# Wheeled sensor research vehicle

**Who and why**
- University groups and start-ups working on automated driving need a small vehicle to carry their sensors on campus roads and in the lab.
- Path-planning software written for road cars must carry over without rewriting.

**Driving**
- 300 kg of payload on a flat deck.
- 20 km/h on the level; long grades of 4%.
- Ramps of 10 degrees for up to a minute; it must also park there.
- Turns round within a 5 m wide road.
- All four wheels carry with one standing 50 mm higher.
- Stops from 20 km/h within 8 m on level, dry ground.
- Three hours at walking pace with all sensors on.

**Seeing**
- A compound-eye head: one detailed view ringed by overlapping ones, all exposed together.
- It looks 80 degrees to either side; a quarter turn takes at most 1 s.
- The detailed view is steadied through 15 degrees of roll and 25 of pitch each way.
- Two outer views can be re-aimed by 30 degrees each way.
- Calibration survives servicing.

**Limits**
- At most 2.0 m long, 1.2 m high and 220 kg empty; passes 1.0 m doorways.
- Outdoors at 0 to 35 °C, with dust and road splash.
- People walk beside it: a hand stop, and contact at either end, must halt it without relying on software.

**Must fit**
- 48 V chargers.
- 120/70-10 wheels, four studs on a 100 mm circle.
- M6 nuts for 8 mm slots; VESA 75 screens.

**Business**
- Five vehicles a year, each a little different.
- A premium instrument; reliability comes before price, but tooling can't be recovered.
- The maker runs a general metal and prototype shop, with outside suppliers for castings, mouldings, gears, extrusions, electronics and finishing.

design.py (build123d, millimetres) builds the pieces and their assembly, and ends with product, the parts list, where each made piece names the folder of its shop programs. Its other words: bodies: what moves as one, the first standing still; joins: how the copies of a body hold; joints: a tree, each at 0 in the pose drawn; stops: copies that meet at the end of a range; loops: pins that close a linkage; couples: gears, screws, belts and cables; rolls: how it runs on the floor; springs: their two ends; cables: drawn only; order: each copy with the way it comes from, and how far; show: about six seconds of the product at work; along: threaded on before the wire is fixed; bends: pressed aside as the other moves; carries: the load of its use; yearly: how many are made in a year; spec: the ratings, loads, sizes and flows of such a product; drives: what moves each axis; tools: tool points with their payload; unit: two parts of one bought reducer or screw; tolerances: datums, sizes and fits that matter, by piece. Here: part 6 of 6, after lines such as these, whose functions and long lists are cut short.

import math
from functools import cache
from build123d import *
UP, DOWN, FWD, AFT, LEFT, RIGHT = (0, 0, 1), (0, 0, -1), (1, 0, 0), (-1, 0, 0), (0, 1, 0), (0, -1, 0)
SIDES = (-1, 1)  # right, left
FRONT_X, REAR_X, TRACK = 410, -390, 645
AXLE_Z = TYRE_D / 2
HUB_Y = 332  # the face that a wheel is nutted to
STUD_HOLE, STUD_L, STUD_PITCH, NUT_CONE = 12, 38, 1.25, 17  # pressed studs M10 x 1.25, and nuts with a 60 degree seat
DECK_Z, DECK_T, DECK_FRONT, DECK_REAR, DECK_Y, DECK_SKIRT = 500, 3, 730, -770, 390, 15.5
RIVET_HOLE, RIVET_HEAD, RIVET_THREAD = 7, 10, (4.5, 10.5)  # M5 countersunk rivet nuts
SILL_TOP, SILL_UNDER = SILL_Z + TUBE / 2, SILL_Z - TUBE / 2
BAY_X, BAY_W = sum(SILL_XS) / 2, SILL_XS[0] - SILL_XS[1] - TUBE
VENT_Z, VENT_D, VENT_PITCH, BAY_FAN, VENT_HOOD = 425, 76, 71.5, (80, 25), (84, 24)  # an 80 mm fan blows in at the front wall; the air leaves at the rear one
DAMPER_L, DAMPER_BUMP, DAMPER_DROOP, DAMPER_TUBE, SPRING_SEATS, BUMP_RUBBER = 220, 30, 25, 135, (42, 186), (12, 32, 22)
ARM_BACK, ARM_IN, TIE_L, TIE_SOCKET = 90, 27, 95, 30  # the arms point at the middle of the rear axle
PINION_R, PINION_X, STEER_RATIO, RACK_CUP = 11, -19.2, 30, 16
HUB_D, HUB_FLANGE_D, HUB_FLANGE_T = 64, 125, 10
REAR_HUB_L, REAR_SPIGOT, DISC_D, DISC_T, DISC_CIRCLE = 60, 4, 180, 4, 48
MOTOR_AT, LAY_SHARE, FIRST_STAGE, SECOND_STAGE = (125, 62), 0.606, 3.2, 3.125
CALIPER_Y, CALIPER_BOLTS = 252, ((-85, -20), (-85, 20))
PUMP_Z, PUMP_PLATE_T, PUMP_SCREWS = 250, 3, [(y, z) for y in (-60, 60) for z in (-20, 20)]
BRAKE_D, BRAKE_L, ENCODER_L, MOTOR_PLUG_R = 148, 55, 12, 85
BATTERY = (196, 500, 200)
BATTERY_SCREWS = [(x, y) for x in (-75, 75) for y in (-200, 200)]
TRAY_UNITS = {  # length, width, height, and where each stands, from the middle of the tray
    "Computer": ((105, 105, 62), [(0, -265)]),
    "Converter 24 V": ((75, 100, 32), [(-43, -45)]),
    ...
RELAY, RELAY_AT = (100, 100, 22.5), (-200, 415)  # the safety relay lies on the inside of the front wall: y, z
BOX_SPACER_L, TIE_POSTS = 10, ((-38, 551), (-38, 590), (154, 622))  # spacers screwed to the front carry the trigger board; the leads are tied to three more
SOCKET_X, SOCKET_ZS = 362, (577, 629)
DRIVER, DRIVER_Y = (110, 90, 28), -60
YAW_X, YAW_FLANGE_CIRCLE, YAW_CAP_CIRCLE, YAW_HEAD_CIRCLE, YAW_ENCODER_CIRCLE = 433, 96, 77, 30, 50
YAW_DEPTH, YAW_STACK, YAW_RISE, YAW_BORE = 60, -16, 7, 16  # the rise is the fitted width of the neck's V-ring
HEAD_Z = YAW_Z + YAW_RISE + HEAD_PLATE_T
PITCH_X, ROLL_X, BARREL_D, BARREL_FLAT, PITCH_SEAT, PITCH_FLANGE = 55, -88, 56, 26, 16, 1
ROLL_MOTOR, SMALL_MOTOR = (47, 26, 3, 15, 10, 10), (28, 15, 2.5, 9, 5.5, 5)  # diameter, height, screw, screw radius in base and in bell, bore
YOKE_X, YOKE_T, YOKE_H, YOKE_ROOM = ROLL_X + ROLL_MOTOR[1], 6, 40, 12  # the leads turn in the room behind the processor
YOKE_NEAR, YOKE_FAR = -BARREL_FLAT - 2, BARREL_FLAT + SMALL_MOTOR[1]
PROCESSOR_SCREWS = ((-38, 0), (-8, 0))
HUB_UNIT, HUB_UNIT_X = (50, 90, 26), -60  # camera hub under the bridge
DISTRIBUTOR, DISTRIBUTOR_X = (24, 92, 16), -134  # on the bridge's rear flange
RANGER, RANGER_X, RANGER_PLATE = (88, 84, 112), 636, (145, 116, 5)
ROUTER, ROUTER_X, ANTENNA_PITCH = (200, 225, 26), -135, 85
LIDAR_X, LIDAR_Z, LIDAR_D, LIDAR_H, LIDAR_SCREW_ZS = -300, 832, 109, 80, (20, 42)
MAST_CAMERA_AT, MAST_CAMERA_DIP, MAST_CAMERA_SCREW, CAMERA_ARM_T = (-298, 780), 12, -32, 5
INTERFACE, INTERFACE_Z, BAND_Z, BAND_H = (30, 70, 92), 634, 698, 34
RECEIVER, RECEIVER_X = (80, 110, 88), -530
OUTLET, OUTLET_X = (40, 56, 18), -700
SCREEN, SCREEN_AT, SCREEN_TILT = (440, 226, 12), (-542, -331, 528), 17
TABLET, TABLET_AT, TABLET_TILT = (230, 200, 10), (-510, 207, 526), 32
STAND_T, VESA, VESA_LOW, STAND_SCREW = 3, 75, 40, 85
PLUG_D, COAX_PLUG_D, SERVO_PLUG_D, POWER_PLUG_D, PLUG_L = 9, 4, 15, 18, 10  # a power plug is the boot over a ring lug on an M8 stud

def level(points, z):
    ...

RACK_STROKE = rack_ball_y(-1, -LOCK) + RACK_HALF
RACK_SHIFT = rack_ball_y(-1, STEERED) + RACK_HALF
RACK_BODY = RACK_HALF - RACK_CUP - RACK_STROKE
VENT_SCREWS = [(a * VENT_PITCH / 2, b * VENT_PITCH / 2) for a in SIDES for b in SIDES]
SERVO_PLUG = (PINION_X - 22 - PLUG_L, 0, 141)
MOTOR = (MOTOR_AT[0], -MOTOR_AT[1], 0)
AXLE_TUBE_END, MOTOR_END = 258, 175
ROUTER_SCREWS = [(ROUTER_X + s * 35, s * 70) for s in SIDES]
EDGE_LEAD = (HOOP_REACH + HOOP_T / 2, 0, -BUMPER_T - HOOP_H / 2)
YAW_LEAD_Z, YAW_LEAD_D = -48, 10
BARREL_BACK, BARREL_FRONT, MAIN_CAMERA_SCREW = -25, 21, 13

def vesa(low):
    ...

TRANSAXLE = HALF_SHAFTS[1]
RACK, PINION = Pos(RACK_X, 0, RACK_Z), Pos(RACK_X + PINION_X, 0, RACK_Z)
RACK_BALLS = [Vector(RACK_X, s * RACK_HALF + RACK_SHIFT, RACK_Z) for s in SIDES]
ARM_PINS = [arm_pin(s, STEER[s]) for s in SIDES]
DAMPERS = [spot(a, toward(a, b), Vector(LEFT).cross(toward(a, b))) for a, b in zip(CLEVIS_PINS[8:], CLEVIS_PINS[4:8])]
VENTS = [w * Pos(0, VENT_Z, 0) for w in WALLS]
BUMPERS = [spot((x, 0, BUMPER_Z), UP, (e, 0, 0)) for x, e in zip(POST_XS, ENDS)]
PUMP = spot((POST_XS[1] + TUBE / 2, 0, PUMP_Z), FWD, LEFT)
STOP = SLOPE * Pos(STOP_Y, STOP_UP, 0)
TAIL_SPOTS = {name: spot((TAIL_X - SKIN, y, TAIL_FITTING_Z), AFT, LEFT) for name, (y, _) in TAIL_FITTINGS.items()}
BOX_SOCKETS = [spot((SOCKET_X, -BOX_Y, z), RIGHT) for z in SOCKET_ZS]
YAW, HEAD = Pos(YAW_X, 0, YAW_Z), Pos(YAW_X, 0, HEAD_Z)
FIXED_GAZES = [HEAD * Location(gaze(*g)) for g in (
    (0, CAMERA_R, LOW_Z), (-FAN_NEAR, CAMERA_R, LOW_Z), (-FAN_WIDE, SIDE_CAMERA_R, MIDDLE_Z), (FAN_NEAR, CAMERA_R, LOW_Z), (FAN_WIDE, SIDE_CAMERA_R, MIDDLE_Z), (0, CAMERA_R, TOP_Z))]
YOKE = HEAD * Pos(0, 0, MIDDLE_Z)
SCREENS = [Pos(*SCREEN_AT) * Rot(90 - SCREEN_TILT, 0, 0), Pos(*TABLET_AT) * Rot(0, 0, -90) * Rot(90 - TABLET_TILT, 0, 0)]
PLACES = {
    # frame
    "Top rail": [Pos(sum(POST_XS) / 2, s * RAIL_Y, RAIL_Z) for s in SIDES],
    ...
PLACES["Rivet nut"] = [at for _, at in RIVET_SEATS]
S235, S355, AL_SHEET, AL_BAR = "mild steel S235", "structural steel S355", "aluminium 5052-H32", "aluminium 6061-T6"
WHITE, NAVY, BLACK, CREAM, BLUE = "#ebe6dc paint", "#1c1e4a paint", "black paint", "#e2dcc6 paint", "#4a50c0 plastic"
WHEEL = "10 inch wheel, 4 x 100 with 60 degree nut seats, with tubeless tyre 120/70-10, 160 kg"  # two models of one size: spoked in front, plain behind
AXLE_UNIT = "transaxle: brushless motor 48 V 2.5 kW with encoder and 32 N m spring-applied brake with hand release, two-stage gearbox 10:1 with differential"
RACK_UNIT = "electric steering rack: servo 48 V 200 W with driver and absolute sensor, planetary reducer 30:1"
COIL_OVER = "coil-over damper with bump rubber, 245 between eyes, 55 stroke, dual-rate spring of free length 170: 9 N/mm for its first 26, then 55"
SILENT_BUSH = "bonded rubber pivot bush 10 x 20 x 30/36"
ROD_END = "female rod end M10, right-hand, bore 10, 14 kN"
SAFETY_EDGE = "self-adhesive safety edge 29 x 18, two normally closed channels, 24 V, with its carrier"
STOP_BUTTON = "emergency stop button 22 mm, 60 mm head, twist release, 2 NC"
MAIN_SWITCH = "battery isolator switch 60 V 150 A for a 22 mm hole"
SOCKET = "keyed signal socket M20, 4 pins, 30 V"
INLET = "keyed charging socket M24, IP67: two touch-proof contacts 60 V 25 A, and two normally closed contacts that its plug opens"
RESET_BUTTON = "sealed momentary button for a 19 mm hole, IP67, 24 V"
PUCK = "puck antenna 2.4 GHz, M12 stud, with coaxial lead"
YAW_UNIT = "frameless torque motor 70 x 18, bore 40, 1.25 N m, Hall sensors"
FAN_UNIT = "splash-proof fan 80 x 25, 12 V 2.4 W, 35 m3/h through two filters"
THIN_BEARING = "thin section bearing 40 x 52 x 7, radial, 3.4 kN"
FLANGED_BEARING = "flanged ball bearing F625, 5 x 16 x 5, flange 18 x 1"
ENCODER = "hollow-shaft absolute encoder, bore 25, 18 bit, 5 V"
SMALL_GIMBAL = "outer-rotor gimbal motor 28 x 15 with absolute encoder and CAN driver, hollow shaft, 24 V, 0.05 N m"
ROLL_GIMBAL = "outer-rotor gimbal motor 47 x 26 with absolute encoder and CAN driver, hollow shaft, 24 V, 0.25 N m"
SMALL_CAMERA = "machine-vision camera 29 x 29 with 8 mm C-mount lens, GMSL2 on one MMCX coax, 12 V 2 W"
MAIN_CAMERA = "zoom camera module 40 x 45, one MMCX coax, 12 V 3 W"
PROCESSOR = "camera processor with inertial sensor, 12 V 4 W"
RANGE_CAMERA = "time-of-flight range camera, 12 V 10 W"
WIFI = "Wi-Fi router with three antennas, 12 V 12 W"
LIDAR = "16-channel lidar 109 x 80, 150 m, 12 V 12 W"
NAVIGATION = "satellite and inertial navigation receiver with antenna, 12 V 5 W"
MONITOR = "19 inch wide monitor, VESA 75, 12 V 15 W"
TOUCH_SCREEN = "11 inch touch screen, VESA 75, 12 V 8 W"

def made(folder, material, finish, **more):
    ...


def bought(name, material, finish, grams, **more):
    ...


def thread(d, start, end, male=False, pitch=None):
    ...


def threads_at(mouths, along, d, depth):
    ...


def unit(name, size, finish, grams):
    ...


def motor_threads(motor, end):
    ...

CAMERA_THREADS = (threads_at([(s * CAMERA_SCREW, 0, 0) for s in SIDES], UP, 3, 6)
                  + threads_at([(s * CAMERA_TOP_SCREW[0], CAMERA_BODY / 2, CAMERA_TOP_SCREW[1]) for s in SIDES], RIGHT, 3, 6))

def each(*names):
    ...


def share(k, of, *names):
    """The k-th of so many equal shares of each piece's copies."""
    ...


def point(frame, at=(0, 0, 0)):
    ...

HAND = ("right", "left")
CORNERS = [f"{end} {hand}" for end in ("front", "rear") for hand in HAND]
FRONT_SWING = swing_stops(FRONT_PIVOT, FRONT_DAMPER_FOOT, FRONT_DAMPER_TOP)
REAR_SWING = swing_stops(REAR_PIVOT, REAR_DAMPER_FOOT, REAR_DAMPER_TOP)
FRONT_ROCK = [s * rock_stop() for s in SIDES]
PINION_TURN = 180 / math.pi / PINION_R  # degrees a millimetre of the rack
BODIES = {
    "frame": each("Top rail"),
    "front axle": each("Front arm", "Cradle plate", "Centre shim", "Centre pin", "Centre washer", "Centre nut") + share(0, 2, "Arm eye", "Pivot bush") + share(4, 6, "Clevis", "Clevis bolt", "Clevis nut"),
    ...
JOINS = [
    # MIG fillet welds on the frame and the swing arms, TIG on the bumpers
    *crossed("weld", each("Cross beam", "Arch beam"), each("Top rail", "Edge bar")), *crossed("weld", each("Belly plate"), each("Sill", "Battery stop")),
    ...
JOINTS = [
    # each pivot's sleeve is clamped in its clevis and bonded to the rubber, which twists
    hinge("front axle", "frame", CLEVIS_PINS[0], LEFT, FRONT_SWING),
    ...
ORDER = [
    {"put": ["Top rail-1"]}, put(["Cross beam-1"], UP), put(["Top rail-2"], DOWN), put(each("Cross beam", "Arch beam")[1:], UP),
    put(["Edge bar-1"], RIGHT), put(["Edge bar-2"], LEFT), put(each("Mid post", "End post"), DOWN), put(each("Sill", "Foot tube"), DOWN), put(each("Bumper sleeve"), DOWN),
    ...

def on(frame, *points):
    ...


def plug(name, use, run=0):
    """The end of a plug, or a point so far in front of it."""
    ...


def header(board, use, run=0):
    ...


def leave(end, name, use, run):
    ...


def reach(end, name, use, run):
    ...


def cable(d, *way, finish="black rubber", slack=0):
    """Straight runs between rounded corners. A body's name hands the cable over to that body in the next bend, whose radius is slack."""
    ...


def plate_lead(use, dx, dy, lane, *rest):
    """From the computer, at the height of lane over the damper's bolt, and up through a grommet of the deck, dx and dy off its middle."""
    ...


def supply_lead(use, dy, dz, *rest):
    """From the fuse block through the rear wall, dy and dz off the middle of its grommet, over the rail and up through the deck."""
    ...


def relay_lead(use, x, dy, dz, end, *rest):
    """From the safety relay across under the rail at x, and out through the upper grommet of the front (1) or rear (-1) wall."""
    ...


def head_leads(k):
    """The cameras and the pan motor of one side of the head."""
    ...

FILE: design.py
# Rails
#   48 V  LiFePO4 pack, 150 A peak, with its 125 A fuse -> distribution block -> main switch -> contactor -> traction controller (75 A, 180 A peak in the phases),
#         in 16 mm2 on M8 studs. The controller's fused bus output feeds the steering servo (5 A, 10 A peak). Behind the main switch, branches of 15 A feed
#         both converters. The charger's branch of 15 A lies ahead of the switch, so the pack charges with the vehicle off.
#   24 V  15 A converter -> vehicle board with the safety relay and the contactor's coil (0.7 A), brake pump (5 A), head driver with the trigger board behind it (4.5 A),
#         and the outlet (4 A).
#   12 V  15 A converter -> computer (3.5 A) and fuse block. A fuse of 3 A and a lead of its own each: router (1 A), range camera (0.8), monitor (1.3), tablet (0.7),
#         navigation receiver (0.4), interface box with lidar and mast camera (1.4), fan (0.2). The trigger board makes the head's 12 V (2.6 A).
# Drives
#   Traction motor (60 A, 180 A peak): three phases of 10 mm2 on M6 studs, and an encoder lead, from the traction controller.
#   Holding brake (24 V, 1.7 A): from the controller's brake output through a delayed contact of the safety relay.
#   Steering servo: its own driver, 48 V and CAN in one lead. Brake pump: its own driver, 24 V, CAN and RUN, and a hose to each caliper.
#   Neck yaw motor and encoder: straight to the head driver. Roll, pitch and both pan motors carry their own drivers and encoders (1.5 A in all);
#   each has a lead to the bus distributor, which the head driver's switched output feeds up the yaw shaft.
# Stop: the red button, both safety edges and the charging socket's interlock each open two channels of the safety relay, which stays off until the reset button is pressed.
#   At once it drops RUN: the traction controller ramps down at 2.2 m/s2, which the rear tyres can pass, the pump applies the calipers at a pressure that can't lock
#   the empty vehicle's wheels, and the head driver cuts all five head motors. The steering keeps its power. 3 s later, at a standstill even from top speed,
#   it drops HOLD, which is the controller's safe torque off and the contactor's coil, and opens the holding brake's coil. No software can put that off.
#   The relay resets only if the contactor's mirror contact has closed.
# Sensors: nine cameras on the hub, one coax each, triggered by the trigger board; range camera, lidar, mast camera, navigation receiver and both screens on the computer;
#   the radio receiver on the vehicle board, with its antenna on the tail. The fan carries the bay's 150 W off with 13 K of rise.
# The leads are tied to the frame every 200 and puttied into the walls' grommets and the top of the yaw shaft's bore; those that end on the tray have loops that let it be drawn out to the left
RED = "red rubber"
BOARD, TRIGGER, CONTROLLER = "Vehicle board", "Trigger board", "Traction controller"
BATTERY_POLES = [(BAY_X + x, BATTERY[1] / 2 + 14, SILL_UNDER + BATTERY[2] - 40) for x in (30, -30)]
CABLES = [
    # 48 V
    cable(8, BATTERY_POLES[0], (5, 302, 315), (90, 268, 315), (90, 268, 405), (66, 200, 405), (66, 95, 405), (39, 95, 405), finish=RED),
    cable(8, BATTERY_POLES[1], (-55, 314, 315), (92, 314, 315), *reach(plug, CONTROLLER, "minus", 32)),
    cable(8, (1, 95, 405), (-88, 95, 405), (-132, 66, 417), (-300, 66, 417), (-740, 66, 400), *on(TAIL_SPOTS["Main switch"], (6, 0, -34)), finish=RED),
    cable(8, (-74, 42, 420), (-135, 54, 417), (-300, 54, 417), (-740, 54, 400), *on(TAIL_SPOTS["Main switch"], (-6, 0, -34)), finish=RED),
    cable(8, (-70, 72, 420), (-70, 100, 420), *reach(plug, CONTROLLER, "plus", 14), finish=RED),
    cable(5, (-66, 42, 420), (-30, 40, 427), *reach(plug, "Fuse holder", "plus", 18), finish=RED),
    cable(5, *leave(plug, CONTROLLER, "return", 12), (20, 115, 428), *reach(plug, "Fuse holder", "minus", 19)),
    cable(5, *leave(plug, "Fuse holder", "24 V", 17), *reach(plug, "Converter 24 V", "supply", 20)),
    cable(5, *leave(plug, "Fuse holder", "12 V", 17), *reach(plug, "Converter 12 V", "supply", 20)),
    cable(6, *on(TAIL_SPOTS["Charge inlet"], (4, 0, -24), (4, 0, -60)), (-640, -50, 440), (-450, 60, 440), (-200, 60, 427), (-140, 60, 427), *reach(plug, "Fuse holder", "charger", 22)),
    cable(14, plug(CONTROLLER, "motor"), (-190, 238, 400), "rear axle", *on(TRANSAXLE * Pos(*MOTOR), (0, -MOTOR_PLUG_R, 238), (0, -MOTOR_PLUG_R, MOTOR_END - 5)), slack=50, finish="orange rubber"),
    cable(5, *leave(plug, CONTROLLER, "encoder", 6), (-140, 228, 400), (-178, 228, 400), "rear axle", *on(TRANSAXLE * Pos(*MOTOR), (87, 0, MOTOR_END + BRAKE_L + 7), (26, 0, MOTOR_END + BRAKE_L + 7)), slack=55),
    cable(7, *leave(plug, CONTROLLER, "steering", 10), (44, 112, 424), (44, 66, 424), (140, 66, 424), "front beam", (140, 66, 250), (225, 50, 250),
          *on(RACK * Pos(*SERVO_PLUG), (-48, 0, 0), (0, 0, 0)), slack=45),
    # 24 V and 12 V
    cable(4, *leave(plug, "Converter 24 V", "board", 16), *reach(header, BOARD, "supply", 50)),
    cable(5, *leave(plug, "Converter 24 V", "head", 18), (200, -54, 424), (400, 64, 455), (466, 64, 455), (466, 64, 574), *reach(plug, "Head driver", "supply", 18)),
    cable(5, *leave(plug, "Converter 24 V", "pump", 18), (-380, -54, 424), (-640, -46, 380), *on(PUMP, (-46, 130, 33), (-46, 40, 33))),
    cable(5, *leave(plug, "Converter 24 V", "outlet", 18), (-200, -66, 424), (-380, -66, 424), (-440, -77.5, 424), (-440, -77.5, 548), (-540, -80, 548), (-600, -80, 524),
          *reach(plug, "Power outlet", "supply", 35)),
    cable(5, *leave(plug, "Converter 12 V", "computer", 18), (42, -140, 424), *reach(plug, "Computer", "supply", 25)),
    cable(5, plug("Converter 12 V", "fuses", -3) + Vector(AFT) * PLUG_D / 2, *reach(plug, "Fuse block", "supply", 16)),
    cable(3, *leave(plug, "Fuse block", "router", 78), (-93, 0, 476), (ROUTER_X + 3, 0, 476), (ROUTER_X + 3, 0, DECK_Z)),
    cable(3, *leave(plug, "Fuse block", "fan", 33), (-107, -90, 431), (-107, -24, 448), (40, -24, 460), *on(VENTS[0], (-24, 35, -BAY_FAN[1]))),
    cable(3, *leave(plug, "Fuse block", "range camera", 33), (-93, -102, 431), (-90, -88, 461), (60, -88, 461), (90, -66, 461), (200, -66, 461), (420, -60, 458),
          (RANGER_X, -4, 458), (RANGER_X, -4, DECK_Z + RANGER_PLATE[2])),
    supply_lead("monitor", -4, -4, 535, (-410, -230, 519), *on(SCREENS[0], (130, 40, -50), (130, 40, -SCREEN[2]))),
    supply_lead("tablet", -4, 4, 596, *on(SCREENS[1], (250, 85, -5), (TABLET[0] / 2, 85, -5))),
    supply_lead("lidar", 1, -4, 575, *on(PLACES["Interface box"][0], (-7, -28, -40), (-7, -28, -PLUG_L))),
    supply_lead("receiver", 6, -4, 535, (-400, -45, 535), *reach(plug, "Navigation receiver", "supply", 30)),
    # vehicle board
    cable(4, *leave(header, BOARD, "contactor", 32), (-53, 34, 403.6)),
    cable(3, *leave(header, BOARD, "radio", 32), (-39, -20, 403.6), (-34, 40, 396), (-34, 104, 396), (-36, 117, 401), *reach(plug, "Radio receiver", "board", 11)),
    cable(4, *leave(header, BOARD, "traction", 18.4), plug(CONTROLLER, "CAN")),
    cable(4, *leave(header, BOARD, "computer", 32.4), plug("Computer", "CAN")),
    cable(4, *leave(header, BOARD, "head", 44), (18, -60, 413), (200, -60, 413), (250, -66, 446), (400, 70, 446), (464, 73, 444), (464, 73, 580), *reach(plug, "Head driver", "CAN", 29)),
    cable(4, *leave(header, BOARD, "pump", 36), (-100, -110, 408), (-112, -54, 415), (-380, -54, 415), (-640, -30, 370), *on(PUMP, (-30, 120, 33), (-30, 40, 33))),
    cable(3, *leave(plug, "Radio receiver", "antenna", 14), (-119, 176, 410), (-119, 176, 442), (-420, 176, 442), *on(TAIL_SPOTS["Radio antenna"], (0, 0, -80), (0, 0, -14))),
    # safety relay
    cable(4, *leave(plug, "Safety relay", "board", 24), (20, -205, 431), *reach(header, BOARD, "relay", 48)),
    relay_lead("stop", 50, 4, 3, 1, (612, 72, 445), (612, 90, 425), (612, 255, 425), *on(STOP, (4, 0, -80), (4, 0, -47))),
    relay_lead("front edge", 58, -2, -5, 1, (330, -58, 453), (670, -56, 400), *on(BUMPERS[0] * Pos(*EDGE_LEAD), (-200, 0, 0), (0, 0, 0))),
    relay_lead("rear edge", 42, 6, 0, -1, (-420, -54, 450), (-600, -62, 395), (-675, -70, 380), *on(BUMPERS[1] * Pos(*EDGE_LEAD), (-220, 0, 0), (0, 0, 0))),
    relay_lead("interlock", -22, -6, 0, -1, (-640, -66, 456), *on(TAIL_SPOTS["Charge inlet"], (-5, 0, -60), (-5, 0, -24))),
    relay_lead("reset", -14, 0, 6, -1, (-480, -60, 462), (-560, -90, 462), (-610, -90, 420), (-610, -180, 420), *on(TAIL_SPOTS["Reset button"], (0, 0, -80), (0, 0, -30))),
    cable(4, *leave(plug, "Safety relay", "brake in", 58), (15, -140, 478), *reach(plug, CONTROLLER, "brake", 49)),
    cable(4, *leave(plug, "Safety relay", "brake out", 68), (5, -150, 478), (5, 184, 478), (-40, 184, 448), (-300, 184, 448), "rear axle",
          *on(TRANSAXLE * Pos(*MOTOR) * Rot(0, 0, 55), (-BRAKE_D / 2 - 75, 0, MOTOR_END + 25), (-BRAKE_D / 2, 0, MOTOR_END + 25)), slack=50),
    *[cable(5, *on(PUMP, (s * 40, 0, 59 + PLUG_L), (s * 40, 0, 150)), (-610, s * 190, 215), "rear axle",
            *on(Pos(REAR_X + CALIPER_BOLTS[0][0], s * (CALIPER_Y + 6), AXLE_Z - 35), (-28, -s * 70, 0), (-28, 0, 0), (-5, 0, 0)), slack=50, finish="grey rubber") for s in SIDES],
    # computer
    cable(5, *leave(plug, "Computer", "range camera", 30), (67.5, -67, 415), (200, -67, 415), (280, -72, 420), (420, -40, 425), (RANGER_X, 2, 450), (RANGER_X, 2, DECK_Z + RANGER_PLATE[2])),
    cable(4, *leave(plug, "Computer", "router", 50.5), (ROUTER_X - 3, -275, 480), (ROUTER_X - 3, 0, 480), (ROUTER_X - 3, 0, DECK_Z)),
    cable(5, *leave(plug, "Computer", "head", 21), (58.5, -150, 423), (58.5, -66, 423), (200, -66, 423), (330, 40, 425), (420, 80, 436), (475, 76, 434), (475, 76, 536), (445, 96, 550), (YAW_X + 3.5, 3, 556),
          "neck yaw", (YAW_X + 3.5, 3, HEAD_Z + 18), plug("Camera hub", "data")),
    plate_lead("monitor", 4.5, -6, 446, 535, (-436, -230, 519), *on(SCREENS[0], (106, 40, -50), (106, 40, -SCREEN[2]))),
    plate_lead("tablet", -7, 2, 434, 583, *on(SCREENS[1], (250, 70, -5), (TABLET[0] / 2, 70, -5))),
    plate_lead("receiver", -4.5, -6, 434, 535, *reach(plug, "Navigation receiver", "data", 26)),
    plate_lead("lidar", 7, 2, 446, 540, *on(PLACES["Interface box"][0], (-15, -16, -45), (-15, -16, -PLUG_L))),
    # mast
    cable(6, (LIDAR_X - 48.5, -25, LIDAR_Z + 7), (-385, -25, LIDAR_Z + 7), (-456, -18, 825), (-456, -16, 772), *on(PLACES["Interface box"][0], (-15, -16, 138), (-15, -16, INTERFACE[2] + PLUG_L))),
    cable(4, *on(PLACES["Mast camera"][0], (-45, -28, 0), (-70, -28, 0)), (-415, -18, 808), (-440, 10, 800), (-436, 16, 765), *on(PLACES["Interface box"][0], (-15, 16, 118), (-15, 16, INTERFACE[2] + PLUG_L))),
    # black box
    cable(4, *on(YAW, (-30.5, 0, YAW_LEAD_Z), (-62, 0, YAW_LEAD_Z), (-62, -30, -72)), *reach(plug, "Head driver", "motor", 18)),
    cable(3, *on(YAW, (0, -30, -YAW_DEPTH - 10), (0, -60, -YAW_DEPTH - 10)), *reach(plug, "Head driver", "encoder", 20)),
    cable(4, *leave(plug, "Head driver", "trigger", 18), *reach(header, TRIGGER, "supply", 26)),
    cable(4, *leave(header, TRIGGER, "lower socket", 24), (498, -160, SOCKET_ZS[0]), *on(BOX_SOCKETS[0], (0, 0, -53), (0, 0, -16))),
    cable(4, *leave(header, TRIGGER, "upper socket", 32), (490, -160, SOCKET_ZS[1]), *on(BOX_SOCKETS[1], (0, 0, -53), (0, 0, -16))),
    cable(5, *leave(plug, "Head driver", "head", 20), (YAW_X, -4.5, 571), "neck yaw", (YAW_X, -4.5, HEAD_Z + 54), *reach(plug, "Bus distributor", "supply", 20)),
    cable(4, *leave(header, TRIGGER, "hub", 30), (470, 30, 540), (YAW_X - 3.5, 30, 540), (YAW_X - 3.5, 3, 562), "neck yaw", (YAW_X - 3.5, 3, HEAD_Z + 14), plug("Camera hub", "trigger")),
    # head
    *head_leads(0), *head_leads(1),
    cable(3, "neck yaw", *on(FIXED_GAZES[0], (0, 0, 0)), *reach(plug, "Camera hub", "low", 10)),
    cable(2, "neck yaw", *on(FIXED_GAZES[5], (0, 0, 0), (0, 0, -56)), *on(HEAD, (-52, 40, 170), (-47, 103, 160), (-47, 103, 24)), *reach(plug, "Camera hub", "top", 20)),
    cable(3, "neck yaw", *on(YOKE, (ROLL_X, -7.5, 0), (DISTRIBUTOR_X, -7.5, 0)), *reach(plug, "Bus distributor", "roll", 30)),
    cable(2, "neck roll", *on(YOKE, (YOKE_X + YOKE_T + YOKE_ROOM, -2, 0)), "neck yaw", *on(YOKE, (-112, -2, 0)), *on(HEAD, (-112, 12, 50)), *reach(plug, "Camera hub", "middle eye", 14)),
    cable(2, "neck pitch", *on(YOKE, (PITCH_X, 20, 0)), "neck roll", *on(YOKE, (PITCH_X, 55, 0), (-8, 55, 2), (-8, -YOKE_NEAR, 2))),
    cable(3, "neck roll", *on(YOKE, (PITCH_X, YOKE_FAR, -4.2), (PITCH_X, 55, -4.2), (-47, 55, -2), (-47, 2, 0)), "neck yaw", *on(YOKE, (DISTRIBUTOR_X, 2, 0)),
          *reach(plug, "Bus distributor", "pitch", 30)),
]

product = {
    "name": "Perception research vehicle with compound-eye head",
    "yearly": 5,
    "pieces": {
        "Top rail": made("top_rail", S355, BLACK),
        "Cross beam": made("cross_beam", S235, BLACK),
        "Arch beam": made("arch_beam", S355, BLACK),
        "Edge bar": made("edge_bar", S235, BLACK),
        "Mid post": made("mid_post", S355, BLACK),
        "End post": made("end_post", S235, BLACK),
        "Sill": made("sill", S235, BLACK),
        "Foot tube": made("foot_tube", S235, BLACK),
        "Bumper sleeve": made("bumper_sleeve", S235, BLACK),
        "Face tube": made("face_tube", S235, BLACK),
        "Chin tube": made("chin_tube", S235, BLACK),
        "Brace": made("brace", S235, BLACK),
        "Shelf angle": made("shelf_angle", S235, BLACK),
        "Clevis": made("clevis", S355, BLACK),
        "Pump plate": made("pump_plate", S235, BLACK),
        "Rivet nut": bought("blind rivet nut M5, countersunk head, sheet 1.5-4, steel", "zinc steel", "zinc steel", 1.9, set=True, threads=[thread(5, *[(0, 0, -z) for z in RIVET_THREAD])]),
        "Belly plate": made("belly_plate", S235, BLACK),
        "Battery stop": made("battery_stop", S235, BLACK),
        "Front wall": made("front_wall", AL_SHEET, WHITE),

        "Rear wall": made("rear_wall", AL_SHEET, WHITE),
        "Wall screw": {"bought": "ISO7380 M5x12"},
        "Wall grommet": bought("rubber grommet for a 30 mm hole, 30 x 24, 2 mm panel", "rubber", "black rubber", 4.2, flexible=True),
        "Wall seal": made("wall_seal", "foam", "black foam"),
        "Vent hood": bought("rain hood with filter mat for an 80 mm fan, IP54", "ABS", "black plastic", 45, threads=threads_at(level(VENT_SCREWS, 0), UP, 4, 9)),
        "Fan frame": bought(FAN_UNIT, "PBT-GF30", "black plastic", 50),
        "Fan rotor": bought(FAN_UNIT, "PBT-GF30", "black plastic", 30),
        "Fan screw": {"bought": "ISO4762 M4x35"},
        "Hood screw": {"bought": "ISO7380 M4x10"},
        "Arm eye": made("arm_eye", S235, BLACK),
        "Pivot bush": bought(SILENT_BUSH, "steel shell lined with rubber", "black rubber", 22),
        "Pivot sleeve": bought(SILENT_BUSH, "steel", "zinc steel", 21),
        "Clevis bolt": {"bought": "ISO4762 M10x60"},
        "Clevis nut": {"bought": "ISO7040 M10"},
        "Front arm": made("front_arm", S355, BLACK),
        "Cradle plate": made("cradle_plate", S355, BLACK),
        "Rear arm": made("rear_arm", S355, BLACK),
        "Pad sleeve": made("pad_sleeve", S235, BLACK),
        "Rear tie": made("rear_tie", S235, BLACK),
        "Axle beam": made("axle_beam", S355, BLACK),
        "Axle boss": made("axle_boss", S235, BLACK),
        "Centre bush": bought("flanged composite bush 20 x 23 x 21.5, flange 30", "steel lined with bronze and PTFE", "zinc steel", 20),
        "Centre shim": bought("shim ring 20 x 28 x 1, steel, DIN 988", "steel", "bright steel", 2.4),
        "Centre pin": made("centre_pin", "alloy steel 42CrMo4", "blackened steel"),
        "Centre washer": bought("heavy washer DIN 7349 M12, 13 x 30 x 6", "steel", "zinc steel", 27),
        "Centre nut": {"bought": "ISO7040 M12"},
        "Kingpin ear": made("kingpin_ear", S355, BLACK),
        "Rack plate": made("rack_plate", S235, BLACK),
        "Damper body": bought(COIL_OVER, "steel", "black paint", 380),
        "Damper rod": bought(COIL_OVER, "steel", "chrome", 220),
        "Bump rubber": bought(COIL_OVER, "polyurethane foam", "#d8c890 plastic", 9),
        "Damper spring": bought(COIL_OVER, "spring steel", "#b02020 paint", 390),
        "Knuckle": made("knuckle", "steel C45", "blackened steel"),
        "Steering arm": made("steering_arm", S355, "zinc steel"),
        "Arm screw": {"bought": "ISO4762 M6x20"},
        "Arm dowel": {"bought": "ISO2338 8x20"},
        "Kingpin bush": bought("flanged plain bush 16 x 18 x 17, flange 24, plastic", "filled pa6 with solid lubricant", "dark grey plastic", 1.6),
        "Kingpin shim": bought("shim ring 16 x 22 x 1, steel, DIN 988", "steel", "bright steel", 1.4),
        "Kingpin": made("kingpin", "alloy steel 42CrMo4", "blackened steel"),
        "Kingpin washer": bought("heavy washer DIN 7349 M10, 10.5 x 25 x 4", "steel", "zinc steel", 12.5),
        "Kingpin nut": {"bought": "ISO7040 M10"},
        "Rack housing": bought(RACK_UNIT, "aluminium", "aluminium", 1300),
        "Rack bar": bought(RACK_UNIT, "steel", "steel", 680),
        "Rack pinion": bought(RACK_UNIT, "steel", "steel", 480),
        "Steering rotor": bought(RACK_UNIT, "steel with magnets", "nickel", 240),
        "Steering stator": bought(RACK_UNIT, "laminated steel and copper", "copper", 520),
        "Rack joint": bought(RACK_UNIT, "steel", "zinc steel", 45, threads=[thread(10, (0, 0, 15), (0, 0, TIE_SOCKET))]),
        "Right bellows": bought(RACK_UNIT, "rubber", "black rubber", 14),
        "Left bellows": bought(RACK_UNIT, "rubber", "black rubber", 14),
        "Rack bolt": {"bought": "ISO4762 M8x25"},
        "Rack nut": {"bought": "ISO7040 M8"},
        "Tie rod": made("tie_rod", "steel C45", "blackened steel"),
        "Jam nut": {"bought": "ISO4035 M10"},
        "Rod end body": bought(ROD_END, "zinc steel", "zinc steel", 55, threads=[thread(10, (0, 0, -43), (0, 0, -23))]),
        "Rod end ball": bought(ROD_END, "bearing steel", "chrome", 17),
        "Rod end washer": {"bought": "ISO7089 M10"},
        "Rod end bolt": {"bought": "ISO4762 M10x40"},
        "Rod end nut": {"bought": "ISO7040 M10"},
        "Front hub": made("front_hub", "steel C45", "blackened steel"),
        "Inner bearing cone": {"bought": "BEARING 6205"},
        "Inner bearing cup": {"bought": "BEARING 6205"},
        "Outer bearing cone": {"bought": "BEARING 6204"},
        "Outer bearing cup": {"bought": "BEARING 6204"},
        "Hub spacer": made("hub_spacer", "steel C45", "blackened steel"),
        "Hub circlip": bought("bore circlip DIN 472 52 x 2, groove 55 x 2.15", "spring steel", "blackened spring steel", 8.8, flexible=True),
        "Hub nut": {"bought": "ISO7040 M16"},
        "Hub washer": {"bought": "ISO7089 M16"},
        "Rear hub": made("rear_hub", "steel C45", "blackened steel"),
        "Hub key": bought("parallel key DIN6885 A 8 x 7 x 40, steel C45", "steel C45", "bright steel", 17),
        "Brake disc": made("brake_disc", "stainless steel 420", "stainless steel"),
        "Disc screw": {"bought": "ISO7380 M6x16"},
        "Caliper": bought("hydraulic brake caliper for a 180 x 4 disc, port M10 x 1", "aluminium", "black paint", 420, threads=threads_at(level(CALIPER_BOLTS, 0), UP, 8, 14)),
        "Caliper screw": {"bought": "ISO4762 M8x20"},
        "Wheel stud": bought("knurled wheel stud M10 x 1.25 x 38 for a 12 mm hole, class 10.9", "bolt steel", "zinc steel", 33, threads=[thread(10, (0, 0, -STUD_L), (0, 0, -HUB_FLANGE_T), True, STUD_PITCH)]),
        "Wheel nut": bought("closed wheel nut M10 x 1.25, 60 degree seat, 17 across flats", "bolt steel", "chrome", 25, threads=[thread(10, (0, 0, -4), (0, 0, 16), pitch=STUD_PITCH)]),
        "Front rim": bought(WHEEL, "cast aluminium", "aluminium", 2100, inside="black paint"),
        "Rear rim": bought(WHEEL, "cast aluminium", "#2a282c paint", 2400),
        "Tyre": bought(WHEEL, "rubber", "black rubber", 3000),
        "Axle case": bought(AXLE_UNIT, "aluminium case, steel tubes", "dark grey paint", 5600),
        "Differential": bought(AXLE_UNIT, "steel", "steel", 2600),
        "Layshaft": bought(AXLE_UNIT, "steel", "steel", 1100),
        "Half shaft": bought(AXLE_UNIT, "steel", "steel", 1400, threads=[thread(16, (0, 0, HUB_Y + REAR_SPIGOT), (0, 0, HUB_Y + REAR_SPIGOT + 25), male=True)]),
        "Axle bearing": bought(AXLE_UNIT, "bearing steel", "steel", 115),
        "Motor housing": bought(AXLE_UNIT, "aluminium", "aluminium", 1100),
        "Motor stator": bought(AXLE_UNIT, "laminated steel and copper", "copper", 3800),
        "Motor rotor": bought(AXLE_UNIT, "steel with magnets", "nickel", 2200),
        "Holding brake": bought(AXLE_UNIT, "steel", "zinc steel", 4000),
        "Pad bolt": {"bought": "ISO4762 M10x50"},
        "Pad nut": {"bought": "ISO7040 M10"},
        "Brake pump": bought("electric brake master cylinder 24 V 120 W, CAN and a wired apply input, with reservoir", "aluminium", "aluminium", 1600, threads=threads_at(level(PUMP_SCREWS, 0), UP, 6, 12)),
        "Pump screw": {"bought": "ISO4762 M6x12"},
        "Battery": bought("LiFePO4 battery pack 48 V 40 Ah, 150 A peak, with protection board, thermistors, 125 A fuse and shrouded plugs", "steel case with cells", "#27508f paint", 20000, threads=threads_at(level(BATTERY_SCREWS, 0), UP, 6, 12)),
        "Battery screw": {"bought": "ISO7380 M6x12"},
        "Tray": made("tray", AL_SHEET, "aluminium"),
        "Computer": unit("perception computer, 8 cores and 512-core GPU, 12 V 40 W", TRAY_UNITS["Computer"][0], "dark grey paint", 700),
        "Converter 24 V": unit("DC converter 48 V to 24 V 15 A", TRAY_UNITS["Converter 24 V"][0], "aluminium", 320),
        "Converter 12 V": unit("DC converter 48 V to 12 V 15 A", TRAY_UNITS["Converter 12 V"][0], "aluminium", 300),
        "Contactor": unit("DC contactor 200 A with precharge and mirror contact, M8 studs, coil 24 V 0.3 A", TRAY_UNITS["Contactor"][0], "black plastic", 380),
        "Fuse holder": unit("split-bus distribution block 58 V, 150 A, M8 studs, with fuses of 15 A on its branches", TRAY_UNITS["Fuse holder"][0], "black plastic", 130),
        "Fuse block": unit("mini blade fuse block 32 V, 8 ways, with minus bus and cover", TRAY_UNITS["Fuse block"][0], "black plastic", 90),
        "Radio receiver": unit("radio-control receiver 2.4 GHz with antenna socket, S.BUS, 5 V", TRAY_UNITS["Radio receiver"][0], "black plastic", 25),
        "Traction controller": unit("brushless motor controller 48 V, 75 A, 180 A peak, stud terminals, CAN, quick-stop and safe-torque-off inputs, brake output, fused bus output",
                                    TRAY_UNITS["Traction controller"][0], "aluminium", 1200),
        "Unit screw": {"bought": "ISO7380 M4x10"},
        "Tray screw": {"bought": "ISO7380 M4x6"},
        "Safety relay": unit("configurable safety relay 24 V, PL e: two-channel inputs, monitored reset and feedback, instant and off-delayed contacts 3 A", RELAY, "yellow plastic", 220),
        "Relay screw": {"bought": "ISO7380 M4x10"},
        "Standoff": {"bought": "STANDOFF M3x8"},
        "Vehicle board": made("vehicle_board", "FR4", "green"),
        "Trigger board": made("trigger_board", "FR4", "green"),
        "Board screw": {"bought": "ISO7380 M3x6"},
        "Bumper plate": made("bumper_plate", AL_SHEET, BLACK),
        "Bumper hoop": made("bumper_hoop", AL_SHEET, BLACK),
        "Safety edge": bought(SAFETY_EDGE, "rubber EPDM", "black rubber", 380),
        "Edge carrier": bought(SAFETY_EDGE, "aluminium", "aluminium", 150),
        "Edge cap": made("edge_cap", "PA12", "#5a55b8 paint"),
        "Cap screw": {"bought": "ISO7380 M4x10"},
        "Bumper bolt": {"bought": "ISO4762 M8x45"},
        "Bumper nut": {"bought": "ISO7040 M8"},
        "Right front panel": made("right_front_panel", AL_SHEET, WHITE),
        "Left front panel": made("left_front_panel", AL_SHEET, WHITE),
        "Right rear panel": made("right_rear_panel", AL_SHEET, WHITE),
        "Left rear panel": made("left_rear_panel", AL_SHEET, WHITE),
        "Nose cover": made("nose_cover", "steel DC01", NAVY),
        "Chin": made("chin", "steel DC01", WHITE),
        "Tail cover": made("tail_cover", AL_SHEET, WHITE),
        "Side trim": made("side_trim", "acrylic", "#1d1a66 plastic"),
        "Right boss": made("right_boss", "acrylic", "#f0ece4 plastic"),
        "Left boss": made("left_boss", "acrylic", "#f0ece4 plastic"),
        "Trim screw": {"bought": "ISO7380 M3x12"},
        "Seam nut": {"bought": "CLINCH M5"},
        "Seam screw": {"bought": "ISO7380 M5x10"},
        "Shoulder screw": {"bought": "ISO7380 M5x8"},
        "Skirt screw": {"bought": "ISO7380 M5x16"},
        "Cheek screw": {"bought": "ISO7380 M5x12"},
        "Nose spacer": bought("aluminium round spacer M5 x 5, plain, outside 10", "aluminium", "aluminium", 0.8),
        "Nose screw": {"bought": "ISO7380 M5x16"},
        "Tail screw": {"bought": "ISO7380 M5x16"},
        "Nameplate": made("nameplate", AL_SHEET, "white paint"),
        "Stop body": bought(STOP_BUTTON, "pa6", "black plastic", 20, threads=[thread(22, (0, 0, -13), (0, 0, -0.5), male=True, pitch=1.5)]),
        "Stop head": bought(STOP_BUTTON, "pa6", "#c0303c plastic", 26),
        "Stop contacts": bought(STOP_BUTTON, "pa6", "grey plastic", 28),
        "Stop nut": bought(STOP_BUTTON, "pa6", "grey plastic", 4, threads=[thread(22, (0, 0, 0), (0, 0, 4), pitch=1.5)]),
        "Main switch": bought(MAIN_SWITCH, "pa6", "red plastic", 110, threads=[thread(22, (0, 0, -14), (0, 0, 0), male=True, pitch=1.5)]),
        "Switch nut": bought(MAIN_SWITCH, "brass", "nickel", 6, threads=[thread(22, (0, 0, 0), (0, 0, 4), pitch=1.5)]),
        "Charge inlet": bought(INLET, "pa6", "black plastic", 30, threads=[thread(24, (0, 0, -14), (0, 0, 0), male=True, pitch=1.5)]),
        "Inlet nut": bought(INLET, "pa6", "black plastic", 2, threads=[thread(24, (0, 0, 0), (0, 0, 4), pitch=1.5)]),
        "Inlet cap": bought("push-on dust cap for a round socket of 24", "TPE", "black plastic", 9),
        "Reset button": bought(RESET_BUTTON, "stainless steel 304", "stainless steel", 21.6, threads=[thread(19, (0, 0, -14), (0, 0, 0), male=True, pitch=1)]),
        "Reset plunger": bought(RESET_BUTTON, "stainless steel 304", "stainless steel", 3.6),
        "Reset nut": bought(RESET_BUTTON, "brass", "nickel", 5, threads=[thread(19, (0, 0, 0), (0, 0, 4), pitch=1)]),
        "Radio antenna": bought(PUCK, "ABS", "black plastic", 45, threads=[thread(12, (0, 0, -14), (0, 0, 0), male=True, pitch=1)]),
        "Antenna nut": bought(PUCK, "brass", "nickel", 4, threads=[thread(12, (0, 0, 0), (0, 0, 4), pitch=1)]),
        "Socket": bought(SOCKET, "zinc alloy", "nickel", 22, threads=[thread(20, (0, 0, -12), (0, 0, 0), male=True, pitch=1)]),
        "Socket nut": bought(SOCKET, "brass", "nickel", 5, threads=[thread(20, (0, 0, 0), (0, 0, 4), pitch=1)]),
        "Socket cap": bought("push-on dust cap for a round socket of 20", "TPE", "#2f62d8 plastic", 7),
        "Deck": made("deck", AL_SHEET, NAVY),
        "Deck grommet": bought("rubber grommet for a 30 mm hole, 30 x 24, 3 mm panel", "rubber", "black rubber", 4.5, flexible=True),
        "Slotted rail": made("slotted_rail", "aluminium 6063-T6", "aluminium"),
        "Rail screw": {"bought": "ISO10642 M5x16"},
        "Track nut": bought("sliding T-nut M6 with spring ball, for an 8 mm slot", "mild steel", "zinc steel", 11, threads=[thread(6, (0, 0, 1.5), (0, 0, -4.4))]),
        "Spare bolt": {"bought": "ISO4762 M6x16"},
        "Spare sleeve": bought("aluminium round spacer M6 x 10, plain, outside 12", "aluminium", "aluminium", 2.2),
        "Ranger plate": made("ranger_plate", "acrylic", "#2a35a8 plastic"),
        "Range camera": unit(RANGE_CAMERA, RANGER, "#2b2b2d paint", 700),
        "Range window": bought(RANGE_CAMERA, "glass", "#4a1c26 plastic", 9),
        "Ranger screw": {"bought": "ISO7380 M4x16"},
        "Router": bought(WIFI, "ABS", "#1c1c28 plastic", 450, threads=threads_at([(x - ROUTER_X, y, 0) for x, y in ROUTER_SCREWS], UP, 4, 10)),
        "Antenna": bought(WIFI, "ABS", "white plastic", 15),
        "Router screw": {"bought": "ISO7380 M4x10"},
        "Box base": made("box_base", AL_SHEET, BLACK),
        "Box cover": made("box_cover", AL_SHEET, BLACK),
        "Box foot screw": {"bought": "ISO7380 M6x8"},
        "Box nut": {"bought": "CLINCH M4"},
        "Box screw": {"bought": "ISO7380 M4x8"},
        "Box spacer": bought("hexagon spacer M3 x 10, tapped through, brass", "brass", "nickel", 1.7, threads=[thread(3, (0, 0, 0), (0, 0, BOX_SPACER_L))]),
        "Spacer screw": {"bought": "ISO7380 M3x6"},
        "Head driver": unit("brushless servo driver 24 V, 15 A peak, CAN, 24 V enable input, looped-through supply and a switched bus output", DRIVER, "aluminium", 280),
        "Driver screw": {"bought": "ISO7380 M4x10"},
        "Yaw housing": made("yaw_housing", AL_BAR, "aluminium"),
        "Yaw shaft": made("yaw_shaft", AL_BAR, "aluminium"),
        "Yaw cap": made("yaw_cap", AL_BAR, "aluminium"),
        "Yaw stack": bought(YAW_UNIT, "laminated silicon steel", "steel", 160.6),
        "Yaw windings": bought(YAW_UNIT, "copper, potted", "copper", 110),
        "Yaw leads": bought(YAW_UNIT, "copper wire in ptfe, glass-epoxy board", "green", 2.88),
        "Yaw rotor": bought(YAW_UNIT, "steel ring with neodymium magnets", "nickel", 112.5),
        "Wave spring": bought("wave spring washer for bearing 6808, 51.6 x 47 x 0.6, 100 N", "spring steel", "bright steel", 2, flexible=True),
        "Upper yaw cone": bought(THIN_BEARING, "bearing steel", "steel", 13.3),
        "Upper yaw cup": bought(THIN_BEARING, "bearing steel", "steel", 15.1),
        "Upper yaw balls": bought(THIN_BEARING, "steel balls in a brass cage", "brass", 3.5),
        "Lower yaw cone": {"bought": "BEARING 6805"},
        "Lower yaw cup": {"bought": "BEARING 6805"},
        "Yaw cap screw": {"bought": "ISO4762 M3x12"},
        "Encoder body": bought(ENCODER, "aluminium", "black paint", 30),
        "Encoder ring": bought(ENCODER, "steel", "steel", 22),
        "Encoder screw": {"bought": "ISO4762 M3x16"},
        "Yaw screw": {"bought": "ISO7380 M4x10"},
        "Neck seal": bought("V-ring seal type A for a shaft of 40, fitted width 7, nitrile rubber", "rubber", "black rubber", 5, flexible=True),
        "Head plate": made("head_plate", AL_BAR, "black anodised aluminium"),
        "Cable bush": bought("push-in cable bush for a 20 mm hole, bore 16", "pa6", "black plastic", 0.7),
        "Head screw": {"bought": "ISO4762 M4x12"},
        "Yaw stop pin": {"bought": "ISO2338 5x16"},
        "Shaft dowel": {"bought": "ISO2338 3x8"},
        "Plate dowel": {"bought": "ISO2338 3x8"},
        "Post dowel": {"bought": "ISO2338 3x8"},
        "Camera hub": unit("GMSL2 camera hub: power and trigger over coax, 10 Gbit Ethernet out, 12 V 8 W", HUB_UNIT, "black paint", 110),
        "Camera hub screw": {"bought": "ISO7380 M4x12"},
        "Bus distributor": unit("passive four-way M8 distributor for 24 V and CAN, 4 A", DISTRIBUTOR, "black plastic", 55),
        "Distributor screw": {"bought": "ISO7380 M4x20"},
        "Bridge": made("bridge", "PA12", "#dc2c46 paint"),
        "Bridge screw": {"bought": "ISO7380 M4x12"},
        "Right post": made("right_post", "PA12", CREAM),
        "Left post": made("left_post", "PA12", CREAM),
        "Post screw": {"bought": "ISO7380 M4x10"},
        "Post insert": {"bought": "INSERT M3x4"},
        "Brow": made("brow", "PA12", CREAM),
        "Brow screw": {"bought": "ISO4762 M3x10"},
        "Camera": bought(SMALL_CAMERA, "aluminium", "#26262b paint", 110, threads=CAMERA_THREADS),
        "Camera screw": {"bought": "ISO4762 M3x8"},
        "Right eye shell": made("right_eye_shell", "PA12", CREAM),
        "Left eye shell": made("left_eye_shell", "PA12", CREAM),
        "Eye camera screw": {"bought": "ISO7380 M3x8"},
        "Gimbal stator": bought(SMALL_GIMBAL, "aluminium, steel and copper", "black paint", 24, threads=motor_threads(SMALL_MOTOR, 0)),
        "Gimbal bell": bought(SMALL_GIMBAL, "steel with magnets", "black paint", 16, threads=motor_threads(SMALL_MOTOR, 1)),
        "Stator screw": {"bought": "ISO4762 M2.5x8"},
        "Pan screw": {"bought": "ISO4762 M2.5x8"},
        "Pitch screw": {"bought": "ISO4762 M2.5x6"},
        "Roll stator": bought(ROLL_GIMBAL, "aluminium, steel and copper", "black paint", 85, threads=motor_threads(ROLL_MOTOR, 0)),
        "Roll bell": bought(ROLL_GIMBAL, "steel with magnets", "black paint", 45, threads=motor_threads(ROLL_MOTOR, 1)),
        "Roll screw": {"bought": "ISO4762 M3x12"},
        "Yoke screw": {"bought": "ISO4762 M3x10"},
        "Yoke": made("yoke", "PA12", "black plastic"),
        "Eye processor": bought(PROCESSOR, "aluminium", "#26262b paint", 150, threads=threads_at([(x, YOKE_NEAR, z) for x, z in PROCESSOR_SCREWS], LEFT, 3, 8)),
        "Processor screw": {"bought": "ISO4762 M3x10"},
        "Barrel": made("barrel", "PA12", "black plastic"),
        "Main camera": bought(MAIN_CAMERA, "aluminium and glass", "#26262b paint", 95, threads=threads_at([(s * MAIN_CAMERA_SCREW, 0, BARREL_BACK + 4) for s in SIDES], UP, 3, 6)),
        "Bezel": made("bezel", AL_BAR, "aluminium"),
        "Pitch cone": bought(FLANGED_BEARING, "bearing steel", "steel", 1.5),
        "Pitch cup": bought(FLANGED_BEARING, "bearing steel", "steel", 4),
        "Pivot cap": made("pivot_cap", AL_BAR, "aluminium"),
        "Equipment plate": made("equipment_plate", AL_SHEET, "#38363a paint"),
        "Plate screw": {"bought": "ISO7380 M6x10"},
        "Stand screw": {"bought": "ISO4762 M6x12"},
        "Mast foot": made("mast_foot", AL_BAR, "aluminium"),
        "Mast foot screw": {"bought": "ISO7380 M5x12"},
        "Mast": made("mast", "aluminium 6063-T6", "aluminium"),
        "Mast core screw": {"bought": "ISO10642 M5x20"},
        "Mast cap": bought("end cap for a 20 x 20 profile", "pa6", "dark grey plastic", 1.5),
        "Mast stay": made("mast_stay", AL_SHEET, "aluminium"),
        "Stay screw": {"bought": "ISO7380 M5x12"},
        "Mast nut": bought("T-slot nut for profile, slot 5, M5, drop-in with ball, steel", "mild steel", "zinc steel", 2.2, threads=[thread(5, (0, 0, 0.8), (0, 0, -3.7))]),
        "Mast screw": {"bought": "ISO7380 M5x8"},
        "Camera arm": made("camera_arm", "acrylic", BLUE),
        "Camera arm screw": {"bought": "ISO7380 M5x10"},
        "Mast camera": bought("wide-angle network camera, 12 V 3 W", "ABS", "#2c2c34 plastic", 140, threads=threads_at([(MAST_CAMERA_SCREW, 0, 0)], RIGHT, 5, 10)),
        "Box band": made("box_band", "PA12", "#4a50c0 paint"),
        "Interface box": bought("lidar interface box: Ethernet switch and 12 V distribution", "ABS", "black plastic", 110, threads=threads_at([(-INTERFACE[0], s * 20, BAND_Z - INTERFACE_Z) for s in SIDES], FWD, 4, 8)),
        "Band screw": {"bought": "ISO7380 M4x10"},
        "Lidar bracket": made("lidar_bracket", S235, "zinc steel"),
        "Lidar base": bought(LIDAR, "aluminium", "#8a8890 paint", 330, threads=threads_at([(0, 0, 0)], UP, 6, 10)),
        "Lidar window": bought(LIDAR, "polycarbonate, with the scanner inside", "#3c5290 plastic", 400),
        "Lidar cap": bought(LIDAR, "aluminium", "#8a8890 paint", 140),
        "Lidar screw": {"bought": "ISO4762 M6x12"},
        "Navigation receiver": unit(NAVIGATION, RECEIVER, "#303034 paint", 480),
        "Receiver dome": bought(NAVIGATION, "ASA", "white plastic", 90),
        "Power outlet": unit("outlet block 24 V, fused 4 A", OUTLET, "#6a2c2c plastic", 45),
        "Plate unit screw": {"bought": "ISO7380 M4x12"},
        "Screen stand": made("screen_stand", AL_SHEET, "#4058b0 paint"),
        "Tablet stand": made("tablet_stand", AL_SHEET, "aluminium"),
        "Screen case": bought(MONITOR, "aluminium", "#26262a paint", 850, threads=threads_at(level(vesa(VESA_LOW), -SCREEN[2]), UP, 4, 7)),
        "Screen glass": bought(MONITOR, "glass", "#48484c plastic", 220),
        "Tablet case": bought(TOUCH_SCREEN, "aluminium", "#2a2a34 paint", 430, threads=threads_at(level(vesa(VESA_LOW), -TABLET[2]), UP, 4, 7)),
        "Tablet glass": bought(TOUCH_SCREEN, "glass", "#48484c plastic", 100),
        "VESA screw": {"bought": "ISO7380 M4x8"},
        "Tablet screw": {"bought": "ISO7380 M5x16"},
        "Tablet nut": {"bought": "ISO7040 M5"},
    },
    "bodies": BODIES,
    "joins": JOINS,
    "joints": JOINTS,
    "stops": [*[{"joint": f"{end} axle", "at": at, "between": share(2 * k, 4, "Damper rod", "Damper body")} for k, (end, swing) in enumerate((("front", FRONT_SWING), ("rear", REAR_SWING))) for at in swing],
              *[{"joint": "front beam", "at": at, "between": ["Axle beam-1", arm]} for at, arm in zip(FRONT_ROCK, each("Front arm")[::-1])],
              *[{"joint": "steering", "at": round(s * RACK_STROKE - RACK_SHIFT, 2), "between": ["Rack bar-1", "Rack housing-1"]} for s in SIDES]],
    "loops": [*[{"between": [f"{corner} piston", "frame"], "at": point(d, (0, 0, DAMPER_L)), "axis": list(LEFT)} for corner, d in zip(CORNERS, DAMPERS)],
              *[{"between": [f"{hand} tie rod", f"{hand} knuckle"], "at": list(pin), "axis": list(UP)} for hand, pin in zip(HAND, ARM_PINS)]],
    "couples": [
        {"follows": "pinion", "drive": "steering", "ratio": PINION_TURN, "between": ["Rack pinion-1", "Rack bar-1"], "unit": True},
        {"follows": "steering rotor", "drive": "pinion", "ratio": STEER_RATIO, "between": ["Steering rotor-1", "Rack pinion-1"], "unit": True},
        {"follows": "layshaft", "drive": "rear drive", "ratio": -SECOND_STAGE, "between": ["Layshaft-1", "Differential-1"], "unit": True},
        {"follows": "motor rotor", "drive": "layshaft", "ratio": -FIRST_STAGE, "between": ["Motor rotor-1", "Layshaft-1"], "unit": True},
        # the differential lets the two wheels differ in a bend
        *[{"follows": f"rear {hand} wheel", "drive": "rear drive", "ratio": 1, "between": [f"Half shaft-{k + 1}", "Differential-1"], "unit": True} for k, hand in enumerate(HAND)],
    ],
    "springs": [{"copy": f"Damper spring-{k + 1}", "from": [f"{corner} damper", point(d, (0, 0, SPRING_SEATS[0]))], "to": [f"{corner} piston", point(d, (0, 0, SPRING_SEATS[1]))]}
                for k, (corner, d) in enumerate(zip(CORNERS, DAMPERS))]
               # the bellows only stretch with the rack and carry nothing
               + [{"copy": f"{hand.capitalize()} bellows-1", "from": ["front beam", point(RACK, (0, s * (RACK_BODY - 10), 0))], "to": ["steering", list(ball + Vector(0, 2 * s, 0))]}
                  for hand, s, ball in zip(HAND, SIDES, RACK_BALLS)],
    "bends": [list(pair) for pair in zip(each("Bump rubber"), each("Damper body"))],
    "rolls": {"along": list(FWD), "wheels": [[f"{corner} wheel", f"Tyre-{k + 1}"] for k, corner in enumerate(CORNERS)], "driven_by": "rear right wheel"},
    "drives": [
        # With full load the rated torque climbs 3 degrees for good; ramps of 10 degrees ask 200 N m, for a minute at most, and 180 of the 320 that the brake holds.
        # The rear tyres pass 2.6 m/s2 of braking on the level. The controller keeps to walking pace on ramps and among people, and under 0.2 g in bends.
        {"joint": "rear drive", "by": ["Motor stator-1", "Motor rotor-1"], "rated": 77, "peak": 230, "speed": 1740, "brake": True},
        {"joint": "steering", "by": ["Steering stator-1", "Steering rotor-1"], "rated": 1250, "peak": 2400, "speed": 110},
        {"joint": "neck yaw", "by": ["Yaw stack-1", "Yaw rotor-1"], "rated": 1.25, "peak": 3.5, "speed": 180},
        {"joint": "neck roll", "by": ["Roll stator-1", "Roll bell-1"], "rated": 0.25, "peak": 0.5, "speed": 180},
        {"joint": "neck pitch", "by": ["Gimbal stator-3", "Gimbal bell-3"], "rated": 0.05, "peak": 0.1, "speed": 180},
        *[{"joint": f"{hand} eye", "by": share(k, 3, "Gimbal stator", "Gimbal bell"), "rated": 0.05, "peak": 0.1, "speed": 360} for k, hand in enumerate(HAND)],
    ],
    "tools": [{"on": "Deck-1", "at": [0, 0, DECK_Z], "payload_kg": 300}],
    "carries": [{"on": each("Slotted rail"), "newtons": 2950}],
    # Before they are coated, these are screwed together, and their dowel holes are drilled and reamed through both; each set is marked and stays together.
    # The arm is held on a mandrel through the kingpin's bore, flush with the knuckle's back. The head is drilled from under its plate, with the brow on its posts.
    "tolerances": {"together": [["Knuckle", "Steering arm"], *[["Head plate", name] for name in ("Bridge", "Right post", "Left post")]]},
    "cables": CABLES,
    "order": ORDER,
    "show": [
        {"move": {"steering": -RACK_SHIFT, "neck yaw": -50, "neck pitch": -15}, "seconds": 1.2},
        {"move": {"rear drive": 160, "neck yaw": 50, "neck roll": 15, "right eye": 30, "left eye": 30}, "seconds": 2},
        {"move": {"rear drive": 0, "neck yaw": 0, "neck roll": -15, "neck pitch": 20, "right eye": -30, "left eye": -30}, "seconds": 1.6},
        {"move": {"steering": -RACK_SHIFT - 35, "neck roll": 0, "neck pitch": 0, "right eye": 30}, "seconds": 0.8},
        {"move": {"steering": 0, "right eye": 0, "left eye": 0}, "seconds": 1},
    ],
    "spec": {"grams": 174000, "volts": 48, "mates": [["Screen stand-1", "VESA 75"], ["Front hub-1", "PCD 100"], ["Rear hub-1", "PCD 100"]]},
}
